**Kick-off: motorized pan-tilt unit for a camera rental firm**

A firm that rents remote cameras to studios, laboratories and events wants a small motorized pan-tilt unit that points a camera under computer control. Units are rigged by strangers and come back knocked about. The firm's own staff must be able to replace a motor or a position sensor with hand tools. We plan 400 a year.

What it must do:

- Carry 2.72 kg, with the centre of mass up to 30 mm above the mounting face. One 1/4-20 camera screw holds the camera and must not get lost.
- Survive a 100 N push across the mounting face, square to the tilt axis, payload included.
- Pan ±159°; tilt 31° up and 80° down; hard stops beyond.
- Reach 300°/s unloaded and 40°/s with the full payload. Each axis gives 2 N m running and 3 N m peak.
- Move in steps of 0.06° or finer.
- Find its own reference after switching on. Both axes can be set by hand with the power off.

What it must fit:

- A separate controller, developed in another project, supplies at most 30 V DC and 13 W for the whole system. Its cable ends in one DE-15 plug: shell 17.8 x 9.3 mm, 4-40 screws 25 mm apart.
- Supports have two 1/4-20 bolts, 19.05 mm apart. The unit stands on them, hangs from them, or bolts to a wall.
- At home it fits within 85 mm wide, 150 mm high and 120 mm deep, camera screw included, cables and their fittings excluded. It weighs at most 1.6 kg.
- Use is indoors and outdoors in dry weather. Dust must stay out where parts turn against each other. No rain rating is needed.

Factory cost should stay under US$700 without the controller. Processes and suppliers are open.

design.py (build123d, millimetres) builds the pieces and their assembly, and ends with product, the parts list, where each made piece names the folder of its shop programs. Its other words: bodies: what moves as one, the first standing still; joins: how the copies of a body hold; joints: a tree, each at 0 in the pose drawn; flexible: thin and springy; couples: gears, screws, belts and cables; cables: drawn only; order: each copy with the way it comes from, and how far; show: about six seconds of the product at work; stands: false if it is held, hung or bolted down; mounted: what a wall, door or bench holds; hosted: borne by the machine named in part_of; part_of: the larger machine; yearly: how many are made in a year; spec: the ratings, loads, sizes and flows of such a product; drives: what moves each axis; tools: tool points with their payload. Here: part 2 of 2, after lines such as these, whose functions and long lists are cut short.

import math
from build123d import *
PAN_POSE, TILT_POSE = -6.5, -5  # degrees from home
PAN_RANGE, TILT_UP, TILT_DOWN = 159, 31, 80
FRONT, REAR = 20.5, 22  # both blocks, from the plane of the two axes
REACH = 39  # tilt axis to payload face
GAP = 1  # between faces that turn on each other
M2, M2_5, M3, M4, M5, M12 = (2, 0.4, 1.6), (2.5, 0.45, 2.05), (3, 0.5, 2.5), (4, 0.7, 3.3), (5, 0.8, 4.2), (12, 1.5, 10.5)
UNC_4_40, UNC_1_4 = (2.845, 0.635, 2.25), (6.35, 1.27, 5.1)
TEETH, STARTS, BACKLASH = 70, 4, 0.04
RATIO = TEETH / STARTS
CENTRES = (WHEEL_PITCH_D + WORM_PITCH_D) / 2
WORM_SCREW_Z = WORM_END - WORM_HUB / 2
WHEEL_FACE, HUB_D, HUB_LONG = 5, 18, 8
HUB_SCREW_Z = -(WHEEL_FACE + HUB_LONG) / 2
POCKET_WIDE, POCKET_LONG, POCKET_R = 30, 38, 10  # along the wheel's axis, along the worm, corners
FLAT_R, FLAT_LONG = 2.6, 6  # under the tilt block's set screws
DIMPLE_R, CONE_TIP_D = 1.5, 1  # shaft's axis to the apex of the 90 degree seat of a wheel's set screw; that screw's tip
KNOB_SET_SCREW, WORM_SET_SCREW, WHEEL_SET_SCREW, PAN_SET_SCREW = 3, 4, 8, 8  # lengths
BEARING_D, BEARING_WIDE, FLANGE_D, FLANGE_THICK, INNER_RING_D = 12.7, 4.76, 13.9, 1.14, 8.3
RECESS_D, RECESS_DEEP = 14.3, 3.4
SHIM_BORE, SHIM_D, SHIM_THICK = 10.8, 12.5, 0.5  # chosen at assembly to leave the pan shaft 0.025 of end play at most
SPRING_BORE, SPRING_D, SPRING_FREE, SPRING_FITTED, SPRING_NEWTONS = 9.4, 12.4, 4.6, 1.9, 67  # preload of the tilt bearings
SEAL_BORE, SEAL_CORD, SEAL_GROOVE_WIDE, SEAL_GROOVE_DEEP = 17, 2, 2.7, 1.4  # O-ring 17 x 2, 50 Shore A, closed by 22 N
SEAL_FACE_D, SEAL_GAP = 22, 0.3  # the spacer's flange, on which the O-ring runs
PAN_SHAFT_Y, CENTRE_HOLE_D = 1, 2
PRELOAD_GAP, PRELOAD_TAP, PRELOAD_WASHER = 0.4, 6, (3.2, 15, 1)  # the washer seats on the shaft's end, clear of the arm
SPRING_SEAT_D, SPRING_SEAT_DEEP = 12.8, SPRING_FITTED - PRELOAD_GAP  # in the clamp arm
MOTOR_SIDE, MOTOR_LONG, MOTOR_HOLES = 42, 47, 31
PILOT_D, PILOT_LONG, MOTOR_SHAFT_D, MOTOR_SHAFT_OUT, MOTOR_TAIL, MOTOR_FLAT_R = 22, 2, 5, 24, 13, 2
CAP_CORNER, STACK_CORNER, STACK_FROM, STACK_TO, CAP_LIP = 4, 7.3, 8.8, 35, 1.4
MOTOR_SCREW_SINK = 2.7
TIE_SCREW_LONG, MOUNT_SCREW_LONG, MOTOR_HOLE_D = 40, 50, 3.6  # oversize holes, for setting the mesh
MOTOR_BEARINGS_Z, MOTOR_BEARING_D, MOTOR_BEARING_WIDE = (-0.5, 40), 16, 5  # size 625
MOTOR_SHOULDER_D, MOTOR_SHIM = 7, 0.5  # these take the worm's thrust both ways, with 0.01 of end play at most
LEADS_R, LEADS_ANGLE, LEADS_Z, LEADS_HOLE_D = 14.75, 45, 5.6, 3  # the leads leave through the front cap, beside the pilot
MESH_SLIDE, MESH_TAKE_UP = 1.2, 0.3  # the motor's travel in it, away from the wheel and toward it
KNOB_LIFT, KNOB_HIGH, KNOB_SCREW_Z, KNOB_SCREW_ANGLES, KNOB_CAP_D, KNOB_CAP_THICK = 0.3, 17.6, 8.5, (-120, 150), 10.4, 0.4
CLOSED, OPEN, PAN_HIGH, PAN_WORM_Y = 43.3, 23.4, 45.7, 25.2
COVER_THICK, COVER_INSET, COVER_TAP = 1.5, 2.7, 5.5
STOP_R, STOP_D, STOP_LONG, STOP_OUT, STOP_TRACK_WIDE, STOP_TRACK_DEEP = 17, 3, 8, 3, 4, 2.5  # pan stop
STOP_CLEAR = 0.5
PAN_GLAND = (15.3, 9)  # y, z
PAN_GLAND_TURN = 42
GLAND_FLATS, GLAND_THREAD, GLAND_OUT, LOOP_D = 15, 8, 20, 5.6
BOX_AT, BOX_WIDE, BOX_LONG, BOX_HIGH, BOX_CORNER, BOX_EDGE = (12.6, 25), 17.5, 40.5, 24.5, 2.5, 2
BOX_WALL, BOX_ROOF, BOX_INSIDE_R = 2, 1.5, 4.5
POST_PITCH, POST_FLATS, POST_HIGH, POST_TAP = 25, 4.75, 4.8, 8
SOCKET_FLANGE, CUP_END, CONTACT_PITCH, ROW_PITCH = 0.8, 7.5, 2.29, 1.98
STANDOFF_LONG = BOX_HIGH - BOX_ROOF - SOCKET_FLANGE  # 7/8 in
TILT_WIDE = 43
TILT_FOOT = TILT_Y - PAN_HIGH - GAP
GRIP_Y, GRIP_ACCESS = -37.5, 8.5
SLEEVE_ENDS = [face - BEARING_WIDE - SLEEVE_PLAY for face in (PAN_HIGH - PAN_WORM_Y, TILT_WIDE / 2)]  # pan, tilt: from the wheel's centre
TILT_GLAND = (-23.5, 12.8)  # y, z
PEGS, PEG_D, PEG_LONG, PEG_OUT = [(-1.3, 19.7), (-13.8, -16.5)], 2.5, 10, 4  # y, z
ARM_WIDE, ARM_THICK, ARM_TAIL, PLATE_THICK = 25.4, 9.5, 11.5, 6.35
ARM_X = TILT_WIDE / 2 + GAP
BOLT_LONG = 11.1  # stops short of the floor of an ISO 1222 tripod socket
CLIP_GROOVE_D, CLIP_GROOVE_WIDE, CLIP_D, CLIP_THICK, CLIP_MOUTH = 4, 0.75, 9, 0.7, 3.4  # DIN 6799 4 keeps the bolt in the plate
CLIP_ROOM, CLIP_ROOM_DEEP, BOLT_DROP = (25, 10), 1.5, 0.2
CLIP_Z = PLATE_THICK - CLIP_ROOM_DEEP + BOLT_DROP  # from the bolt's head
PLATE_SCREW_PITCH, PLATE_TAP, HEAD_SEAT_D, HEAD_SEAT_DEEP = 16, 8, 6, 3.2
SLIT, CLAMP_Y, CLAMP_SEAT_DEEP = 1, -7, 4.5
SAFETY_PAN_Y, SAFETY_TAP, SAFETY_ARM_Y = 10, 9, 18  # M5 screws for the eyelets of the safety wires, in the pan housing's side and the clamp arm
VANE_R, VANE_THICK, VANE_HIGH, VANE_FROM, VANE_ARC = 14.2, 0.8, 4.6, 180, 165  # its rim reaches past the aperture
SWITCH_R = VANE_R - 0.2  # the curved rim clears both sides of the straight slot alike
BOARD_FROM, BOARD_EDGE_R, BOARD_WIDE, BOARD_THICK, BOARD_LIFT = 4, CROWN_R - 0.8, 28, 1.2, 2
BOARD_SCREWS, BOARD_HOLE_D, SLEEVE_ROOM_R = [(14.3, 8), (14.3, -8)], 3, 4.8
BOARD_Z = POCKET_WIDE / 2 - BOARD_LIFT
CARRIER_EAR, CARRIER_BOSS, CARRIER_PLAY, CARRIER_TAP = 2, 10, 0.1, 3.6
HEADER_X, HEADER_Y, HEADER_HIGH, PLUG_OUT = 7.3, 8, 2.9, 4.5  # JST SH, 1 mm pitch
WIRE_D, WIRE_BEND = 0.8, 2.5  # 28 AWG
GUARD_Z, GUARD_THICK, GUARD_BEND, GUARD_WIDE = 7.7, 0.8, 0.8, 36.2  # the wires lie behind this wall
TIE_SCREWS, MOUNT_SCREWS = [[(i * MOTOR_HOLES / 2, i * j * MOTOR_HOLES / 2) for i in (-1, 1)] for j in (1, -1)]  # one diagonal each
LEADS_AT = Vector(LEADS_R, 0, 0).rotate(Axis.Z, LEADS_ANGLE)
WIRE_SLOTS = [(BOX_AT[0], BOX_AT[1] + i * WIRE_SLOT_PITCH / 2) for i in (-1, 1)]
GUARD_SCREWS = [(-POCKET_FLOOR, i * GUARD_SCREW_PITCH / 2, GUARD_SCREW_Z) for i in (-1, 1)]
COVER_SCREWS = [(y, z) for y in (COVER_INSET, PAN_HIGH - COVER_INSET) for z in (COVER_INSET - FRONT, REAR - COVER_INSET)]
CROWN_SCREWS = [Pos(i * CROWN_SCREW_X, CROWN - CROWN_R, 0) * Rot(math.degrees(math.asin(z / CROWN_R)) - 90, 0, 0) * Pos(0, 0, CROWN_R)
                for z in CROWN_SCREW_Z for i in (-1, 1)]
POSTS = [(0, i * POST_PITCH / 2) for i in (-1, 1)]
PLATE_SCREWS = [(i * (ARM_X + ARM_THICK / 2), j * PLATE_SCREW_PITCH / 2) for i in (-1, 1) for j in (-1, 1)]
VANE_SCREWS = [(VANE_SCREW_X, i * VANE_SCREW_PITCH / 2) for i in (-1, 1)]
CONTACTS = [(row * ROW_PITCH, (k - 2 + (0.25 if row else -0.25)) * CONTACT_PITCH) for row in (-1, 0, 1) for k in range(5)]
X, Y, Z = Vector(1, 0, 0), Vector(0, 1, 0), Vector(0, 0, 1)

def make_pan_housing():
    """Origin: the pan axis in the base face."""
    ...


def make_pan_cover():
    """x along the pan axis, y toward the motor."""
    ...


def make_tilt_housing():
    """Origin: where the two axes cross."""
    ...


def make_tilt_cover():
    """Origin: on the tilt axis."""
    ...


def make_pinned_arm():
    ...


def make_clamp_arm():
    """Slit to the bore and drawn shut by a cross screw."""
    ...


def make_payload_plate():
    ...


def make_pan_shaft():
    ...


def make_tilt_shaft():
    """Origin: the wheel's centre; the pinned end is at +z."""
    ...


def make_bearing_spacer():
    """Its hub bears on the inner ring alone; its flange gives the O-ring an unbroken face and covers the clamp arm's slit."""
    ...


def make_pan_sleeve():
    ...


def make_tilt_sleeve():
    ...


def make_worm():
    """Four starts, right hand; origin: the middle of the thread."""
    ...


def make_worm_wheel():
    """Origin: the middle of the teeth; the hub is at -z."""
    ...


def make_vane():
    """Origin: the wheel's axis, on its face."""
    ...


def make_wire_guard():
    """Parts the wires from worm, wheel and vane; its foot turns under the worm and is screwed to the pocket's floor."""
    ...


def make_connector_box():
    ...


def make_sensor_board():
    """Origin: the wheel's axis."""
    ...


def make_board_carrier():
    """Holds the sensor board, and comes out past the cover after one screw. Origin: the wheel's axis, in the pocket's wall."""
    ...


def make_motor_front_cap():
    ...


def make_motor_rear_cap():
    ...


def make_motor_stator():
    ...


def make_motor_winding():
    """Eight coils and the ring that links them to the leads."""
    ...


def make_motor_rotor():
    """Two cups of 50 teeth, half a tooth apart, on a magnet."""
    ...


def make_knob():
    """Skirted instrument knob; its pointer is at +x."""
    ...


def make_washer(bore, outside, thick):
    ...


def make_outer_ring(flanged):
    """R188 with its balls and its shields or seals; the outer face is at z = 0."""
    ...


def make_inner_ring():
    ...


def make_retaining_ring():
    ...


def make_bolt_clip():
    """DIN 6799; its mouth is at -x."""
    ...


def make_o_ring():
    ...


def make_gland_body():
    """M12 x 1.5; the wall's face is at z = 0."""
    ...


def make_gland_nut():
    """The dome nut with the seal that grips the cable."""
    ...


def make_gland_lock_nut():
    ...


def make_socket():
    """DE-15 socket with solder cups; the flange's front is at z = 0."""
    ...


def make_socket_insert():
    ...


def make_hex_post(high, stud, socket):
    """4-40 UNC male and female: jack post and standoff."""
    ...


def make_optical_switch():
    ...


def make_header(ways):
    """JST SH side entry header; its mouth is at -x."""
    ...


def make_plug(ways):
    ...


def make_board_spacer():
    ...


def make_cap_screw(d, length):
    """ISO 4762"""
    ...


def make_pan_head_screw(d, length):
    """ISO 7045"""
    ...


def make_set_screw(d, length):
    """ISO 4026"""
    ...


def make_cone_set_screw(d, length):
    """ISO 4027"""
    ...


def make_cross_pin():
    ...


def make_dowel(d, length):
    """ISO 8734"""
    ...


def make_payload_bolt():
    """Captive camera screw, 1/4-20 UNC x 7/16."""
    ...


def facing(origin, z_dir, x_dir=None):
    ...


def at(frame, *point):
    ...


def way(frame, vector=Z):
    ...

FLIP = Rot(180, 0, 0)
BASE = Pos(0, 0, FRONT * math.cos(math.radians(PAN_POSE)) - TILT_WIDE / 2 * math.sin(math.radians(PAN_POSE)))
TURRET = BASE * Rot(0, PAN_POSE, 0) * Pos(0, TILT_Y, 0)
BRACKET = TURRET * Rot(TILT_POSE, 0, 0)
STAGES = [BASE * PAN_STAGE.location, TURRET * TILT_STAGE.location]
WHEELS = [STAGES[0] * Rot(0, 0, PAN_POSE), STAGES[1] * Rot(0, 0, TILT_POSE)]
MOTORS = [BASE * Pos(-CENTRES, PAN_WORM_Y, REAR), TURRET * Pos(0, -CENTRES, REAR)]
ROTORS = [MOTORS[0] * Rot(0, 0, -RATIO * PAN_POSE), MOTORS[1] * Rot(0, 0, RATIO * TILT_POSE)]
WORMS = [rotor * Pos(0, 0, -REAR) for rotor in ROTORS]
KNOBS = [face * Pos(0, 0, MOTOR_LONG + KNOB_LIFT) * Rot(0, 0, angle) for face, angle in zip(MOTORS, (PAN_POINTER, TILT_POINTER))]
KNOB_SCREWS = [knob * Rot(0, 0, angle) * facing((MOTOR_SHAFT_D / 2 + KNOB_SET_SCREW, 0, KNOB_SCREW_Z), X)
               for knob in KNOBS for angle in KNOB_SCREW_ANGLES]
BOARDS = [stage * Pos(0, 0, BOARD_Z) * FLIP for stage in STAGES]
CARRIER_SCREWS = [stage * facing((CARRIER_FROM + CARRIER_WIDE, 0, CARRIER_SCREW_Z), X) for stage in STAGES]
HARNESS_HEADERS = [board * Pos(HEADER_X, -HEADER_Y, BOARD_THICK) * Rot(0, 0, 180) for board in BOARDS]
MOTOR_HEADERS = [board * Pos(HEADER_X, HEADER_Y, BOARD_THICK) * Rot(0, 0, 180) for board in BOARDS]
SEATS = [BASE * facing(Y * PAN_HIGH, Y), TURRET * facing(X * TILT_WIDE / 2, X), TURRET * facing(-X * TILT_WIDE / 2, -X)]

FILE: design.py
LOWER_SEAT = BASE * facing(Y * RECESS_DEEP, -Y, -X)
PAN_COVER = BASE * facing(X * OPEN, X, Y)
GLANDS = [PAN_COVER * Pos(*PAN_GLAND, COVER_THICK) * Rot(0, 0, PAN_GLAND_TURN), TURRET * facing((TILT_WIDE / 2, *TILT_GLAND), X, Y)]
BOX = BASE * Pos(*BOX_AT, REAR)
SOCKET = BOX * Pos(0, 0, BOX_HIGH - BOX_ROOF)
PINNED_ARM, CLAMP_ARM = BRACKET * facing(X * ARM_X, X, -Z), BRACKET * facing(-X * ARM_X, -X, Z)
PLATE = BRACKET * facing(Y * REACH, Y, X)
BOLT = PLATE * Pos(0, 0, -PLATE_THICK)
SAFETY_SCREWS = [BASE * facing((-CLOSED, SAFETY_PAN_Y, 0), -X), CLAMP_ARM * Pos(0, SAFETY_ARM_Y, ARM_THICK)]


# ================================================================ wiring
def wire(body, frame, colour, *corners):
    """A core that runs straight from corner to corner, with an arc at each."""
    corners = [Vector(corner) for corner in corners]
    legs = [(b - a).normalized() for a, b in zip(corners, corners[1:])]
    stations = [(corners[0], legs[0])]
    for corner, before, after in zip(corners[1:], legs, legs[1:]):
        tangent = max(WIRE_BEND * math.tan(math.radians(before.get_angle(after)) / 2), WIRE_D)
        stations += [(corner - before * tangent, before), (corner + after * tangent, after)]
    stations.append((corners[-1], legs[-1]))
    return {"d": WIRE_D, "finish": f"{colour} plastic", "through": [[body, at(frame, *p), way(frame, d)] for p, d in stations]}


CORES = ["blue", "red", "green", "yellow", "orange", "black", "white"]  # B-, B+, A-, A+, 5 V, ground, home
LAY = [(0, 0) if angle is None else (1.1 * WIRE_D * math.cos(math.radians(angle)), 1.1 * WIRE_D * math.sin(math.radians(angle)))
       for angle in (60, 120, 0, None, 180, 300, 240)]  # six cores round one
PLUG_X, PLUG_Z = HEADER_X + PLUG_OUT, BOARD_Z - BOARD_THICK - HEADER_HIGH / 2
QUAD = [(i * 0.55 * WIRE_D, j * 0.55 * WIRE_D) for i in (1, -1) for j in (1, -1)]  # four motor leads
LANE, LANE_Z, TURN_X = 15.8, 10, PLUG_X + 3  # behind the guard the wires pass beside the headers, and turn back into their plugs
CROSSING, BRIDGE_Z = 10.5, 13.2  # where the tilt motor's leads pass over the loop's cores
CUPS = [Vector(BOX_AT[0] + x, BOX_AT[1] + y, REAR + BOX_HIGH - BOX_ROOF - CUP_END) for x, y in CONTACTS]
JACKET_END = -4  # inside each gland
LOOP = [["base", (85, 27, 18), (18, 9, -6)], ["base", (116, 66, 15), (7, 19, 2)],  # 260 between the glands; the ends of pan take about 205
        ["base", (112, 122, 31), (-14, 8, 11)], ["turret", (72, 96, 53), (-9, -18, 3)]]

CABLES = [{"d": LOOP_D, "finish": "black rubber", "through": [
    *[["base", at(GLANDS[0], 0, 0, z), way(GLANDS[0])] for z in (JACKET_END, GLAND_OUT)],
    *LOOP,
    *[["turret", at(GLANDS[1], 0, 0, z), way(GLANDS[1], -Z)] for z in (GLAND_OUT, JACKET_END)]]}]
for pin, (colour, (a, b)) in enumerate(zip(CORES, LAY)):
    across = HEADER_Y + 3 - pin
    CABLES += [
        # pan harness: from the socket through its slot, and along the cover behind the guard's plane to the pan board
        wire("base", BASE, colour, CUPS[8 + pin], CUPS[8 + pin] - Z * 2.5, (16.2 + a, WIRE_SLOTS[1][1] + b, REAR + 3),
             (16.2 + a, WIRE_SLOTS[1][1] + b, 18), (21 + a, PAN_WORM_Y + PLUG_Z + b, 13), (21 + a, PAN_WORM_Y + PLUG_Z + b, -across),
             (TURN_X + 1, PAN_WORM_Y + PLUG_Z, -across), (PLUG_X, PAN_WORM_Y + PLUG_Z, -across)),
        # the loop's cores: from the socket through the other slot into the jacket, and from the jacket behind the guard to the tilt board
        wire("base", BASE, colour, CUPS[pin], CUPS[pin] - Z * 2.5, (13.5 + a, WIRE_SLOTS[0][1] + 1 + b, REAR + 2),
             (13.5 + a, PAN_GLAND[0] + 0.5 + b, PAN_GLAND[1] + a), (OPEN + COVER_THICK + JACKET_END, PAN_GLAND[0] + b, PAN_GLAND[1] + a)),
        wire("turret", TURRET, colour, (TILT_WIDE / 2 + JACKET_END, TILT_GLAND[0] + a, TILT_GLAND[1] + b),
             (LANE_Z + a, TILT_GLAND[0] + a, TILT_GLAND[1] + b), (LANE_Z + a, LEADS_AT.Y - CENTRES, CROSSING + b), (LANE_Z + a, 0, LANE + b),
             (LANE_Z + a, TURN_X, LANE + b), (PLUG_Z, TURN_X + 0.55 * pin, across), (PLUG_Z, PLUG_X, across))]
for pin, (colour, (a, b)) in enumerate(zip(CORES, QUAD)):
    k = pin - 1.5
    across, along, level = HEADER_Y + k, LEADS_AT.X - CENTRES - a, LEADS_AT.Y + b
    CABLES += [  # motor leads: from the winding through the notch, and behind the guard to the board
        wire("base", BASE * Pos(0, PAN_WORM_Y, 0), colour, (along, level, REAR + LEADS_Z), (along, level, LANE - a),
             (TURN_X + 1.2 - k * WIRE_D, level, LANE - a), (TURN_X + 1.2 - k * WIRE_D, PLUG_Z, across), (PLUG_X, PLUG_Z, across)),
        wire("turret", TURRET, colour, (level, along, REAR + LEADS_Z), (level, along, LANE + 2), (BRIDGE_Z + b, along, CROSSING + 1),
             (BRIDGE_Z + b, along, -HEADER_Y - a), (LANE_Z + b, -4 - a, -LANE - a), (LANE_Z + b, TURN_X, -LANE - a),
             (PLUG_Z, TURN_X + 1.5 - k, -across), (PLUG_Z, PLUG_X, -across))]

# ================================================================ order of assembly
MOTOR_PARTS = ["Motor front cap", "Motor stator", "Motor winding", "Motor rear cap", "Motor front bearing", "Motor rear bearing", "Motor shim"]


def copies(piece, *numbers):
    return [f"{piece}-{n}" for n in numbers]


def put(names, frame, vector=Z, travel=20):
    return {"put": [names] if isinstance(names, str) else names, "from": way(frame, vector), "travel": travel}


def sensor_copies(n):
    single = ("Sensor board", "Optical switch", "Harness header", "Motor header", "Harness plug", "Motor plug", "Board carrier", "Carrier screw",
              "Wire guard")
    paired = ("Board spacer", "Board screw", "Guard screw")
    return [f"{piece}-{n}" for piece in single] + [copy for piece in paired for copy in copies(piece, 2 * n - 1, 2 * n)]


def motor_copies(n):
    return [f"{piece}-{n}" for piece in MOTOR_PARTS] + copies("Motor tie screw", 2 * n - 1, 2 * n)


def wheel_copies(n):
    return [f"Worm wheel-{n}", f"Wheel set screw-{n}", f"Vane-{n}", *copies("Vane screw", 2 * n - 1, 2 * n)]


def rotor_copies(n):
    return [f"{piece}-{n}" for piece in ("Motor rotor", "Worm", "Worm set screw", "Knob", "Knob cap")] + copies("Knob set screw", 2 * n - 1, 2 * n)


def bench_work(n, axis):
    """Sensor board, wheel and motor of one axis, built aside."""
    board, wheel, rotor = BOARDS[n - 1], WHEELS[n - 1], ROTORS[n - 1]
    return [
        {"group": f"{axis} sensor", "steps": [
            {"put": [f"Sensor board-{n}"]},
            put(copies("Board spacer", 2 * n - 1, 2 * n), board, -Z),
            put([f"Optical switch-{n}", f"Harness header-{n}", f"Motor header-{n}"], board),
            put(f"Board carrier-{n}", board, -Z),
            put(copies("Board screw", 2 * n - 1, 2 * n), board, -Z)]},
        {"group": f"{axis} wheel", "steps": [
            {"put": [f"Worm wheel-{n}"]},
            put(f"{axis.title()} sleeve-1", wheel),
            put(f"Vane-{n}", wheel),
            put(copies("Vane screw", 2 * n - 1, 2 * n), wheel)]},
        {"group": f"{axis} motor", "steps": [
            {"put": [*motor_copies(n), f"Motor rotor-{n}"]},
            put(f"Worm-{n}", rotor, -Z, 30),
            put(f"Worm set screw-{n}", rotor, Y, 30)]}]


def fit_guard_and_wheel(n, axis):
    """The wheel slides in under the guard, and its sleeve enters the bearing's bore."""
    stage, entry = STAGES[n - 1], SLEEVE_ENDS[n - 1] - POCKET_WIDE / 2 + 0.2
    return [put(f"Wire guard-{n}", stage, X, 60),
            put(copies("Guard screw", 2 * n - 1, 2 * n), stage, X, 60),
            {"put": [f"@{axis} wheel"], "path": [way(stage, Z * -entry), way(stage, X * 50)]}]


def fit_motor(n, axis):
    """The motor comes down beside the wheel, is pushed along its slot into tight mesh, and is clamped 0.05 back from there."""
    face = MOTORS[n - 1]
    return [{"put": [f"@{axis} motor"], "path": [way(STAGES[n - 1], X * -MESH_SLIDE), way(face, Z * 60)]},
            put(copies("Motor screw", 2 * n - 1, 2 * n), face, Z, 60),
            put([f"Knob-{n}", f"Knob cap-{n}"], face),
            *[put(f"Knob set screw-{k}", KNOB_SCREWS[k - 1]) for k in (2 * n - 1, 2 * n)]]


def fit_sensor(n, axis):
    """The board slides in past the open side of the vane; motor and harness are plugged in before the cover goes on."""
    stage = STAGES[n - 1]
    return [put(f"@{axis} sensor", stage, X, 40),
            put(f"Carrier screw-{n}", stage, X),
            put([f"Harness plug-{n}", f"Motor plug-{n}"], stage, X)]


TILT_BLOCK = [
    {"put": ["Tilt housing-1"]},
    put("Pan shaft-1", TURRET, -Y),
    put("Pan set screw-1", TURRET, X, 40),
    put("Pan set screw-2", TURRET, -X, 40),
    put(["Flanged bearing-2", "Flanged bearing inner ring-2"], SEATS[1]),
    put(["Flanged bearing-3", "Flanged bearing inner ring-3"], SEATS[2]),
    put(copies("Tilt stop peg", 1, 2), TURRET, X),
    put("Pan stop dowel-2", TURRET, -Y),
    *fit_guard_and_wheel(2, "tilt"),
    put(["Gland body-2", "Gland nut-2"], GLANDS[1]),
    put("O-ring-2", SEATS[1]),
    put("Bearing spacer-2", SEATS[1]),
    put("@pinned shaft", TURRET, X, 70),
    put("O-ring-3", SEATS[2]),
    put("Bearing spacer-3", SEATS[2]),
    put("Clamp arm-1", CLAMP_ARM),
    put("Preload spring-1", CLAMP_ARM),
    put("Preload washer-1", CLAMP_ARM),
    put("Preload screw-1", CLAMP_ARM),
    put("Clamp screw-1", CLAMP_ARM, X, 40),
    put("Wheel set screw-2", WHEELS[1], X, 30),
    *fit_motor(2, "tilt")]

ORDER = [
    {"put": ["Pan housing-1"]},
    put(["Flanged bearing-1", "Flanged bearing inner ring-1"], SEATS[0]),
    put("Pan stop dowel-1", BASE, Y),
    *bench_work(1, "pan"),
    *fit_guard_and_wheel(1, "pan"),
    put("O-ring-1", SEATS[0]),
    put("Bearing spacer-1", SEATS[0]),
    *bench_work(2, "tilt"),
    {"group": "pinned shaft", "steps": [{"put": ["Tilt shaft-1"]}, put("Pinned arm-1", PINNED_ARM), put("Cross pin-1", BRACKET, Z, 30)]},
    {"group": "tilt block", "steps": TILT_BLOCK},
    put("@tilt block", BASE, Y, 60),
    # The tilt block is held down on its spacer and seal while the shim is chosen and the retaining ring goes on.
    put("End play shim-1", LOWER_SEAT),
    put(["Lower bearing-1", "Lower bearing inner ring-1"], LOWER_SEAT),
    put("Retaining ring-1", LOWER_SEAT),
    put("Wheel set screw-1", WHEELS[0], X, 30),
    *fit_motor(1, "pan"),
    # The socket comes from the bench, soldered to the pan harness and the loop, and tested. The pan plug passes one wire slot;
    # the loop's crimped far end passes the other and both glands, and its contacts then click into the tilt plug.
    put(copies("Standoff", 1, 2), BOX),
    put(["Socket-1", "Socket insert-1"], BOX),
    put("Connector box-1", BOX, Z, 40),
    put(copies("Jack post", 1, 2), BOX),
    *fit_sensor(1, "pan"),
    {"group": "side cover", "steps": [
        {"put": ["Pan cover-1"]}, put(["Gland body-1", "Gland nut-1"], PAN_COVER), put("Gland lock nut-1", PAN_COVER, -Z)]},
    put("@side cover", PAN_COVER),
    put(copies("Cover screw", 1, 2, 3, 4), PAN_COVER),
    *fit_sensor(2, "tilt"),
    put("Tilt cover-1", TURRET, Y, 30),
    put(copies("Cover screw", 5, 6), TURRET * CROWN_SCREWS[0]),
    put(copies("Cover screw", 7, 8), TURRET * CROWN_SCREWS[2]),
    {"group": "plate", "steps": [
        {"put": ["Payload plate-1"]}, put("Payload bolt-1", PLATE, -Z),
        {"put": ["Bolt clip-1"], "path": [way(PLATE, X * (CLIP_ROOM[0] - CLIP_ROOM[1]) / 2), way(PLATE, Z * 20)]}]},
    put("@plate", PLATE),
    put(copies("Plate screw", 1, 2, 3, 4), PLATE),
    *[put(f"Safety screw-{n}", SAFETY_SCREWS[n - 1]) for n in (1, 2)]]

# ================================================================ assembly
if __name__ == "__main__":
    worm, wheel, vane, board, spacer = make_worm(), make_worm_wheel(), make_vane(), make_sensor_board(), make_bearing_spacer()
    front_cap, stator, winding, rear_cap = make_motor_front_cap(), make_motor_stator(), make_motor_winding(), make_motor_rear_cap()
    rotor, motor_bearing = make_motor_rotor(), make_washer(MOTOR_SHAFT_D + 0.06, MOTOR_BEARING_D, MOTOR_BEARING_WIDE)
    motor_shim, preload_spring = make_washer(12, 15.8, MOTOR_SHIM), make_washer(SPRING_BORE, SPRING_D, SPRING_FITTED)
    knob, knob_cap = make_knob(), make_washer(0, KNOB_CAP_D, KNOB_CAP_THICK)
    flanged_ring, inner_ring, o_ring = make_outer_ring(flanged=True), make_inner_ring(), make_o_ring()
    switch, board_spacer, carrier, guard = make_optical_switch(), make_board_spacer(), make_board_carrier(), make_wire_guard()
    harness_header, harness_plug, motor_header, motor_plug = make_header(7), make_plug(7), make_header(4), make_plug(4)
    gland_body, gland_nut = make_gland_body(), make_gland_nut()
    standoff, jack_post = make_hex_post(STANDOFF_LONG, 5, 8), make_hex_post(POST_HIGH, 8, 4)
    motor_screw, tie_screw, m2_pan_head = make_pan_head_screw(3, MOUNT_SCREW_LONG), make_pan_head_screw(3, TIE_SCREW_LONG), make_pan_head_screw(2, 4)
    cover_screw, plate_screw, preload_screw = make_cap_screw(2.5, 6), make_cap_screw(3, 10), make_cap_screw(3, 6)
    board_screw, carrier_screw, safety_screw = make_cap_screw(2, 5), make_cap_screw(2, 8), make_cap_screw(5, 8)
    knob_set_screw, worm_set_screw = make_set_screw(3, KNOB_SET_SCREW), make_set_screw(3, WORM_SET_SCREW)
    wheel_set_screw, pan_set_screw = make_cone_set_screw(4, WHEEL_SET_SCREW), make_set_screw(4, PAN_SET_SCREW)
    stop_dowel, peg = make_dowel(STOP_D, STOP_LONG), make_dowel(PEG_D, PEG_LONG)

    assembly = Compound(children=[
        BASE * make_pan_housing(),  # Pan housing-1
        PAN_COVER * make_pan_cover(),  # Pan cover-1
        TURRET * make_tilt_housing(),  # Tilt housing-1
        TURRET * make_tilt_cover(),  # Tilt cover-1
        *[PAN_COVER * Pos(y, z, COVER_THICK) * cover_screw for y, z in COVER_SCREWS],  # Cover screw
        *[TURRET * seat * Pos(0, 0, COVER_THICK) * cover_screw for seat in CROWN_SCREWS],  # Cover screw
        WHEELS[0] * Pos(0, 0, PAN_SHAFT_Y - PAN_WORM_Y) * make_pan_shaft(),  # Pan shaft-1
        WHEELS[1] * make_tilt_shaft(),  # Tilt shaft-1
        LOWER_SEAT * make_outer_ring(flanged=False),  # Lower bearing-1
        LOWER_SEAT * inner_ring,  # Lower bearing inner ring-1
        LOWER_SEAT * make_retaining_ring(),  # Retaining ring-1
        LOWER_SEAT * Pos(0, 0, -BEARING_WIDE - SHIM_THICK) * make_washer(SHIM_BORE, SHIM_D, SHIM_THICK),  # End play shim-1
        *[seat * flanged_ring for seat in SEATS],  # Flanged bearing
        *[seat * inner_ring for seat in SEATS],  # Flanged bearing inner ring
        *[seat * spacer for seat in SEATS],  # Bearing spacer
        *[seat * Pos(0, 0, (SEAL_GAP - SEAL_GROOVE_DEEP) / 2) * o_ring for seat in SEATS],  # O-ring
        *[TURRET * facing(out * (FLAT_R + PAN_SET_SCREW) + Y * GRIP_Y, out) * pan_set_screw for out in (X, -X)],  # Pan set screw
        BASE * facing((0, PAN_HIGH + STOP_OUT, STOP_R), -Y) * stop_dowel,  # Pan stop dowel-1
        TURRET * facing((0, STOP_CLEAR - GAP - TILT_FOOT, -STOP_R), Y) * stop_dowel,  # Pan stop dowel-2
        *[TURRET * facing((TILT_WIDE / 2 + PEG_OUT, y, z), -X) * peg for y, z in PEGS],  # Tilt stop peg
        PINNED_ARM * make_pinned_arm(),  # Pinned arm-1
        PINNED_ARM * facing((-ARM_WIDE / 2, 0, ARM_THICK / 2), X) * make_cross_pin(),  # Cross pin-1
        CLAMP_ARM * make_clamp_arm(),  # Clamp arm-1
        CLAMP_ARM * facing((ARM_WIDE / 2 - CLAMP_SEAT_DEEP, CLAMP_Y, ARM_THICK / 2), X) * make_cap_screw(3, 20),  # Clamp screw-1
        CLAMP_ARM * Pos(0, 0, ARM_THICK - SPRING_SEAT_DEEP) * preload_spring,  # Preload spring-1
        CLAMP_ARM * Pos(0, 0, ARM_THICK + PRELOAD_GAP) * make_washer(*PRELOAD_WASHER),  # Preload washer-1
        CLAMP_ARM * Pos(0, 0, ARM_THICK + PRELOAD_GAP + PRELOAD_WASHER[2]) * preload_screw,  # Preload screw-1
        PLATE * make_payload_plate(),  # Payload plate-1
        *[PLATE * Pos(x, y, -HEAD_SEAT_DEEP) * plate_screw for x, y in PLATE_SCREWS],  # Plate screw
        *[place * safety_screw for place in SAFETY_SCREWS],  # Safety screw
        BOLT * FLIP * make_payload_bolt(),  # Payload bolt-1
        BOLT * Pos(0, 0, CLIP_Z) * make_bolt_clip(),  # Bolt clip-1
        *[place * wheel for place in WHEELS],  # Worm wheel
        WHEELS[0] * make_pan_sleeve(),  # Pan sleeve-1
        WHEELS[1] * make_tilt_sleeve(),  # Tilt sleeve-1
        *[place * facing((DIMPLE_R + CONE_TIP_D / 2 + WHEEL_SET_SCREW, 0, HUB_SCREW_Z), X) * wheel_set_screw for place in WHEELS],  # Wheel set screw
        *[place * Pos(0, 0, WHEEL_FACE / 2) * vane for place in WHEELS],  # Vane
        *[place * Pos(x, y, WHEEL_FACE / 2 + VANE_THICK) * m2_pan_head for place in WHEELS for x, y in VANE_SCREWS],  # Vane screw
        *[place * worm for place in WORMS],  # Worm
        *[place * facing((0, MOTOR_FLAT_R + WORM_SET_SCREW, WORM_SCREW_Z), Y) * worm_set_screw for place in WORMS],  # Worm set screw
        *[place * front_cap for place in MOTORS],  # Motor front cap
        *[place * stator for place in MOTORS],  # Motor stator
        *[place * winding for place in MOTORS],  # Motor winding
        *[place * rear_cap for place in MOTORS],  # Motor rear cap
        *[place * Pos(0, 0, MOTOR_BEARINGS_Z[0]) * motor_bearing for place in MOTORS],  # Motor front bearing
        *[place * Pos(0, 0, MOTOR_BEARINGS_Z[1]) * motor_bearing for place in MOTORS],  # Motor rear bearing
        *[place * Pos(0, 0, MOTOR_BEARINGS_Z[1] + MOTOR_BEARING_WIDE) * motor_shim for place in MOTORS],  # Motor shim
        *[place * rotor for place in ROTORS],  # Motor rotor
        *[place * Pos(x, y, MOTOR_LONG - MOTOR_SCREW_SINK) * motor_screw for place in MOTORS for x, y in MOUNT_SCREWS],  # Motor screw
        *[place * Pos(x, y, MOTOR_LONG - MOTOR_SCREW_SINK) * tie_screw for place in MOTORS for x, y in TIE_SCREWS],  # Motor tie screw
        *[place * knob for place in KNOBS],  # Knob
        *[place * Pos(0, 0, KNOB_HIGH - KNOB_CAP_THICK) * knob_cap for place in KNOBS],  # Knob cap
        *[place * knob_set_screw for place in KNOB_SCREWS],  # Knob set screw
        *[place * board for place in BOARDS],  # Sensor board
        *[place * Pos(SWITCH_R, 0, BOARD_THICK) * switch for place in BOARDS],  # Optical switch
        *[place * Pos(x, y, 0) * board_spacer for place in BOARDS for x, y in BOARD_SCREWS],  # Board spacer
        *[place * Pos(0, 0, POCKET_WIDE / 2) * carrier for place in STAGES],  # Board carrier
        *[place * carrier_screw for place in CARRIER_SCREWS],  # Carrier screw
        *[place * Pos(x, y, POCKET_WIDE / 2 + CARRIER_EAR) * board_screw for place in STAGES for x, y in BOARD_SCREWS],  # Board screw
        *[place * Pos(0, 0, GUARD_Z) * guard for place in STAGES],  # Wire guard
        *[place * facing(X * GUARD_THICK + seat, X) * m2_pan_head for place in STAGES for seat in GUARD_SCREWS],  # Guard screw
        *[place * harness_header for place in HARNESS_HEADERS],  # Harness header
        *[place * harness_plug for place in HARNESS_HEADERS],  # Harness plug
        *[place * motor_header for place in MOTOR_HEADERS],  # Motor header
        *[place * motor_plug for place in MOTOR_HEADERS],  # Motor plug
        BOX * make_connector_box(),  # Connector box-1
        SOCKET * make_socket(),  # Socket-1
        SOCKET * make_socket_insert(),  # Socket insert-1
        *[BOX * Pos(x, y, 0) * standoff for x, y in POSTS],  # Standoff
        *[BOX * Pos(x, y, BOX_HIGH) * jack_post for x, y in POSTS],  # Jack post
        *[place * gland_body for place in GLANDS],  # Gland body
        *[place * gland_nut for place in GLANDS],  # Gland nut
        PAN_COVER * Pos(*PAN_GLAND, 0) * FLIP * make_gland_lock_nut(),  # Gland lock nut-1
    ])


# ================================================================ product
def made(folder, material, finish):
    return {"folder": folder, "material": material, "finish": finish}


def bought(name, material, finish, grams, *threads):
    listed = [{"male": male, "d": size[0], "pitch": size[1], "from": [0, 0, z0], "to": [0, 0, z1]} for male, size, z0, z1 in threads]
    return {"bought": name, "material": material, "finish": finish, "grams": grams, **({"threads": listed} if listed else {})}


ANODISED, BLACK_PLASTIC, CAP_PAINT = "#242323 anodised", "#151516 plastic", "#34363a paint"
MOTOR = "stepper motor NEMA 17 x 47, double shaft, 1.8 deg, bipolar, 0.85 A, 4.8 W, 0.35 N m, end play shimmed, two through holes, front leads"
FLANGED, PLAIN = "flanged ball bearing FR188-ZZ 6.35 x 12.7 x 4.76", "rubber-sealed ball bearing R188-2RS 6.35 x 12.7 x 4.76"
KNOB, GLAND, D_SUB = "skirted instrument knob 23 x 18 for a 5 mm shaft", "nylon cable gland M12 x 1.5", "D-sub socket DE-15, solder cups, 3 A"

product = {
    "name": "Pan-tilt unit",
    "yearly": 400,
    "pieces": {
        "Pan housing": made("pan_housing", "aluminium 6061-T6", ANODISED),
        "Pan cover": made("pan_cover", "aluminium 5052-H32", ANODISED),
        "Tilt housing": made("tilt_housing", "aluminium 6061-T6", ANODISED),
        "Tilt cover": made("tilt_cover", "aluminium 5052-H32", ANODISED),
        "Pinned arm": made("pinned_arm", "aluminium 6061-T6", ANODISED),
        "Clamp arm": made("clamp_arm", "aluminium 6061-T6", ANODISED),
        "Payload plate": made("payload_plate", "aluminium 6061-T6", ANODISED),
        "Pan shaft": made("pan_shaft", "stainless steel 420", "stainless steel"),
        "Tilt shaft": made("tilt_shaft", "stainless steel 420", "stainless steel"),
        "Bearing spacer": made("bearing_spacer", "stainless steel 303", "stainless steel"),
        "Worm": made("worm", "case-hardening steel 16MnCr5", "steel"),
        "Worm wheel": made("worm_wheel", "phosphor bronze", "bronze"),
        "Pan sleeve": made("pan_sleeve", "stainless steel 303", "stainless steel"),
        "Tilt sleeve": made("tilt_sleeve", "stainless steel 303", "stainless steel"),
        "Vane": made("vane", "aluminium 6061-T6", "aluminium"),
        "Wire guard": made("wire_guard", "stainless steel 304", "stainless steel"),
        "Connector box": made("connector_box", "ABS", BLACK_PLASTIC),
        "Sensor board": made("sensor_board", "FR4", "green plastic"),

        "Board carrier": made("board_carrier", "aluminium 6061-T6", "aluminium"),
        "Motor front cap": bought(MOTOR, "aluminium", CAP_PAINT, 26) | {"threads": [
            {"male": False, "d": M3[0], "pitch": M3[1], "from": [x, y, STACK_FROM], "to": [x, y, 0]} for x, y in TIE_SCREWS]},
        "Motor stator": bought(MOTOR, "steel", "#2b2826 paint", 150),
        "Motor winding": bought(MOTOR, "copper", "copper", 52),
        "Motor rear cap": bought(MOTOR, "aluminium", CAP_PAINT, 35),
        "Motor front bearing": bought(MOTOR, "steel", "steel", 5),
        "Motor rear bearing": bought(MOTOR, "steel", "steel", 5),
        "Motor shim": bought(MOTOR, "steel", "steel", 0.3),
        "Motor tie screw": bought(MOTOR, "steel", "blackened steel", 2.1, (True, M3, 0, -TIE_SCREW_LONG)),
        "Motor rotor": bought(MOTOR, "steel", "steel", 77),
        "Knob": bought(KNOB, "ABS", BLACK_PLASTIC, 3) | {"threads": [{
            "male": False, "d": M3[0], "pitch": M3[1],
            "from": at(Rot(0, 0, angle), 6, 0, KNOB_SCREW_Z), "to": at(Rot(0, 0, angle), 2, 0, KNOB_SCREW_Z)} for angle in KNOB_SCREW_ANGLES]},
        "Knob cap": bought(KNOB, "aluminium", "aluminium", 0.1),
        "Flanged bearing": bought(FLANGED, "steel", "stainless steel", 1.8),  # balls and shields go with each outer ring
        "Flanged bearing inner ring": bought(FLANGED, "steel", "stainless steel", 0.7),
        "Lower bearing": bought(PLAIN, "steel", "stainless steel", 1.6),
        "Lower bearing inner ring": bought(PLAIN, "steel", "stainless steel", 0.7),
        "Retaining ring": bought("external circlip 5100-25 for a 1/4 in shaft", "spring steel", "stainless steel", 0.1) | {"flexible": True},
        "End play shim": bought(f"outer ring shim {SHIM_BORE} x {SHIM_D}, chosen from 0.1 to 1 thick in steps of 0.025", "steel", "stainless steel", 0.1),
        "O-ring": {"bought": "ORING 17x2", "material": "rubber NBR"},
        "Optical switch": bought("slotted optical sensor 5 V, 2 mm slot, 0.2 mm aperture, Schmitt output", "PC", BLACK_PLASTIC, 0.5),
        "Harness header": bought("connector header JST SM07B-SRSS-TB, 50 V 1 A", "PA6", "#e6dcc3 plastic", 0.2),
        "Motor header": bought("connector header JST SM04B-SRSS-TB, 50 V 1 A", "PA6", "#e6dcc3 plastic", 0.1),
        "Harness plug": bought("connector plug JST SHR-07V-S-B, 50 V 1 A", "PA6", "white plastic", 0.1),
        "Motor plug": bought("connector plug JST SHR-04V-S-B, 50 V 1 A", "PA6", "white plastic", 0.1),
        "Board spacer": bought("solder-on spacer M2 x 2, WA-SMSI 9774020243", "steel", "zinc steel", 0.2, (False, M2, -BOARD_LIFT, BOARD_THICK)),
        "Socket": bought(D_SUB, "steel", "nickel silver", 4),  # nickel-plated steel
        "Socket insert": bought(D_SUB, "PBT-GF30", "#2a2a2b plastic", 3),
        "Standoff": bought("hex standoff 4-40 male-female, 3/16 x 7/8 in", "brass", "brass", 3,
                           (True, UNC_4_40, 0, -5), (False, UNC_4_40, STANDOFF_LONG, STANDOFF_LONG - 8)),
        "Jack post": bought("D-sub jack screw 4-40", "steel", "zinc steel", 0.9, (True, UNC_4_40, 0, -8), (False, UNC_4_40, POST_HIGH, POST_HIGH - 4)),
        "Gland body": bought(GLAND, "PA6", BLACK_PLASTIC, 2.5, (True, M12, 0, -GLAND_THREAD), (True, M12, 5, 15)),
        "Gland nut": bought(GLAND, "PA6", BLACK_PLASTIC, 1.5, (False, M12, 8, 15)),
        "Gland lock nut": bought("gland lock nut M12 x 1.5, 15 across flats", "brass", "brass", 2, (False, M12, 0, 3)),
        "Payload bolt": bought("captive hex camera bolt 1/4-20 UNC x 7/16, grooved for an E-clip", "steel", "stainless steel", 7,
                               (True, UNC_1_4, -CLIP_Z - CLIP_GROOVE_WIDE, -BOLT_LONG)) | {"hosted": True},
        "Bolt clip": {"bought": "DIN6799 4"},
        "Preload spring": bought(f"crest-to-crest wave spring for a 1/2 in bore, free length {SPRING_FREE}, {SPRING_NEWTONS} N at {SPRING_FITTED}",
                                 "spring steel", "stainless steel", 0.4),
        "Preload washer": bought("fender washer 3.2 x 15 x 1", "steel", "stainless steel", 1.3),
        "Preload screw": {"bought": "ISO4762 M3x6", "finish": "stainless steel"},
        "Plate screw": {"bought": "ISO4762 M3x10", "finish": "blackened steel"},
        "Safety screw": {"bought": "ISO4762 M5x8", "finish": "blackened steel"},  # each holds the eyelet of a safety wire
        "Clamp screw": {"bought": "ISO4762 M3x20", "finish": "blackened steel"},
        "Cover screw": {"bought": "ISO4762 M2.5x6", "finish": "blackened steel"},
        "Board screw": {"bought": "ISO4762 M2x5", "finish": "blackened steel"},
        "Guard screw": {"bought": "ISO7045 M2x4"},  # low heads, which the worm passes on its way in
        "Carrier screw": {"bought": "ISO4762 M2x8", "finish": "blackened steel"},
        "Motor screw": bought("stepper through screw, cross pan head DIN 7985, M3 x 50", "steel", "blackened steel", 2.6, (True, M3, 0, -MOUNT_SCREW_LONG)),
        "Vane screw": {"bought": "ISO7045 M2x4"},
        "Pan set screw": {"bought": "ISO4026 M4x8", "finish": "blackened steel"},
        "Wheel set screw": bought("cone point set screw ISO 4027 M4 x 8", "steel", "blackened steel", 0.5, (True, M4, 0, -WHEEL_SET_SCREW)),
        "Worm set screw": {"bought": "ISO4026 M3x4", "finish": "blackened steel"},
        "Knob set screw": {"bought": "ISO4026 M3x3", "finish": "blackened steel"},
        "Pan stop dowel": bought("hardened dowel pin ISO 8734 3 m6 x 8", "bearing steel 100Cr6", "steel", 0.4),
        "Tilt stop peg": bought("hardened dowel pin ISO 8734 2.5 m6 x 10", "bearing steel 100Cr6", "steel", 0.4),
        "Cross pin": bought("coiled spring pin ISO 8748 2.5 x 24", "spring steel", "stainless steel", 0.7),
    },
    "bodies": {
        "base": ["Pan housing-1"],
        "turret": ["Tilt housing-1", "Tilt cover-1", "Pan shaft-1", "Retaining ring-1", "Lower bearing inner ring-1",
                   "Flanged bearing inner ring-1", "Bearing spacer-1", "Pan stop dowel-2", "Gland body-2", "Gland nut-2",
                   *copies("Flanged bearing", 2, 3), *copies("O-ring", 2, 3), *copies("Pan set screw", 1, 2), *copies("Tilt stop peg", 1, 2),
                   *copies("Cover screw", 5, 6, 7, 8), *copies("Motor screw", 3, 4), *motor_copies(2),
                   "Pan sleeve-1", *wheel_copies(1), *sensor_copies(2)],
        "bracket": ["Payload plate-1", "Payload bolt-1", "Pinned arm-1", "Clamp arm-1", "Tilt shaft-1", "Cross pin-1", "Clamp screw-1",
                    "Preload screw-1", "Preload washer-1", *copies("Plate screw", 1, 2, 3, 4), *copies("Bearing spacer", 2, 3),
                    *copies("Flanged bearing inner ring", 2, 3), "Preload spring-1", "Bolt clip-1", "Tilt sleeve-1", "Safety screw-2",
                    *wheel_copies(2)],
        "pan rotor": rotor_copies(1),
        "tilt rotor": rotor_copies(2),
    },
    # Set screws and the vane, board, carrier, guard, preload and motor screws take medium thread locker, which joins leaves out
    "joins": [
        # a light press; each bearing is shut in between its flange's seat and its spacer
        ["Flanged bearing-1", "Pan housing-1", "press"],
        ["Flanged bearing-2", "Tilt housing-1", "press"], ["Flanged bearing-3", "Tilt housing-1", "press"],
        ["Pan stop dowel-1", "Pan housing-1", "press"], ["Pan stop dowel-2", "Tilt housing-1", "press"],
        ["Tilt stop peg-1", "Tilt housing-1", "press"], ["Tilt stop peg-2", "Tilt housing-1", "press"],
        ["Cross pin-1", "Pinned arm-1", "press"], ["Cross pin-1", "Tilt shaft-1", "press"],
        ["Clamp arm-1", "Tilt shaft-1", "clamp"], ["Retaining ring-1", "Pan shaft-1", "snap"],
        ["Pan shaft-1", "Tilt housing-1", "press"], ["Pan sleeve-1", "Worm wheel-1", "press"], ["Tilt sleeve-1", "Worm wheel-2", "press"],
        *[[f"{piece}-{n}", f"Sensor board-{n}", "solder"] for piece in ("Optical switch", "Harness header", "Motor header") for n in (1, 2)],
        *[[f"Board spacer-{n}", f"Sensor board-{(n + 1) // 2}", "solder"] for n in (1, 2, 3, 4)],
        # the plugs hold by a friction lock and pull out by hand
        *[[f"{lead} plug-{n}", f"{lead} header-{n}", "press"] for lead in ("Harness", "Motor") for n in (1, 2)],
    ],
    # The ranges are the controller's. From home, the dowels meet at 170 degrees each way, and the pegs at 49 up and 89 down.
    "joints": [
        {"name": "pan", "type": "hinge", "on": "base", "moves": "turret", "at": at(BASE, 0, PAN_HIGH, 0), "axis": way(BASE, Y),
         "range": [-PAN_RANGE - PAN_POSE, PAN_RANGE - PAN_POSE]},
        {"name": "tilt", "type": "hinge", "on": "turret", "moves": "bracket", "at": at(TURRET, 0, 0, 0), "axis": way(TURRET, X),
         "range": [-TILT_DOWN - TILT_POSE, TILT_UP - TILT_POSE]},
        {"name": "pan rotor", "type": "hinge", "on": "base", "moves": "pan rotor", "at": at(MOTORS[0], 0, 0, 0), "axis": way(MOTORS[0])},
        {"name": "tilt rotor", "type": "hinge", "on": "turret", "moves": "tilt rotor", "at": at(MOTORS[1], 0, 0, 0), "axis": way(MOTORS[1])},
    ],
    "couples": [
        {"follows": "pan rotor", "drive": "pan", "ratio": -RATIO, "between": ["Worm-1", "Worm wheel-1"], "starts": STARTS},
        {"follows": "tilt rotor", "drive": "tilt", "ratio": RATIO, "between": ["Worm-2", "Worm wheel-2"], "starts": STARTS},
    ],
    # 0.35 N m holding and 0.23 N m running, times 17.5, less one half for the greased mesh and the seals.
    # A 14 degree worm does not lock itself: holding current keeps an overhung payload up, and without it the arm may sink onto its peg.
    "drives": [
        {"joint": "pan", "by": ["Motor stator-1", "Motor rotor-1"], "rated": 2, "peak": 3, "speed": 300},
        {"joint": "tilt", "by": ["Motor stator-2", "Motor rotor-2"], "rated": 2, "peak": 3, "speed": 300},
    ],
    "tools": [{"on": "Payload plate-1", "at": at(PLATE, 0, 0, 0), "payload_kg": 2.72}],
    # The controller is a box of its own on 9 to 30 V DC, 13 W; everything reaches it through the DE-15 socket.
    #   Motor rail: 30 V at most, chopped to 0.85 A a phase by one bipolar driver for each axis. Contacts and wires bear 1 A.
    #   Sensor rail: 5 V, 50 mA, from the controller's regulator.
    #   Pan motor: pan driver, socket, pan harness, J1 and J2 of the pan board, four motor leads.
    #   Tilt motor: tilt driver, socket, loop, J1 and J2 of the tilt board, four motor leads.
    #   Optical switches: 5 V, ground and one home input each, in the same harness and loop.
    #   The head has no brake, encoder, fan, fuse or stop button: the controller limits the current, and switching it off cuts both drives.
    # The loop hangs free between its glands; the points that shape it go with one body or the other
    "cables": CABLES,
    "order": ORDER,
    "show": [
        {"move": {"pan": 45, "tilt": 35}, "seconds": 1.2},
        {"move": {"pan": -75, "tilt": 35}, "seconds": 1.8},
        {"move": {"pan": -75, "tilt": -60}, "seconds": 1.2},
        {"move": {"pan": -30, "tilt": 20}, "seconds": 1.1},
        {"move": {"pan": 0, "tilt": 0}, "seconds": 0.8},
    ],
    # In use the pan housing is bolted to its support, and the payload bolt screws into the camera.
    "stands": False,
    "mounted": ["Pan housing-1"],
    "part_of": "camera pointing rig",
    "spec": {"grams": 1430, "volts": 30, "watts": 13, "size": [None, None, 108], "mates": [["Pan housing-1", "1/4-20"]],
             "loads": [{"on": "Payload plate-1", "newtons": 100, "way": [0, 0, -1], "at": at(PLATE, 0, 0, 0)},  # payload and a hand's push
                       {"joint": "pan", "newton_metres": 3}, {"joint": "tilt", "newton_metres": 3}]},
}
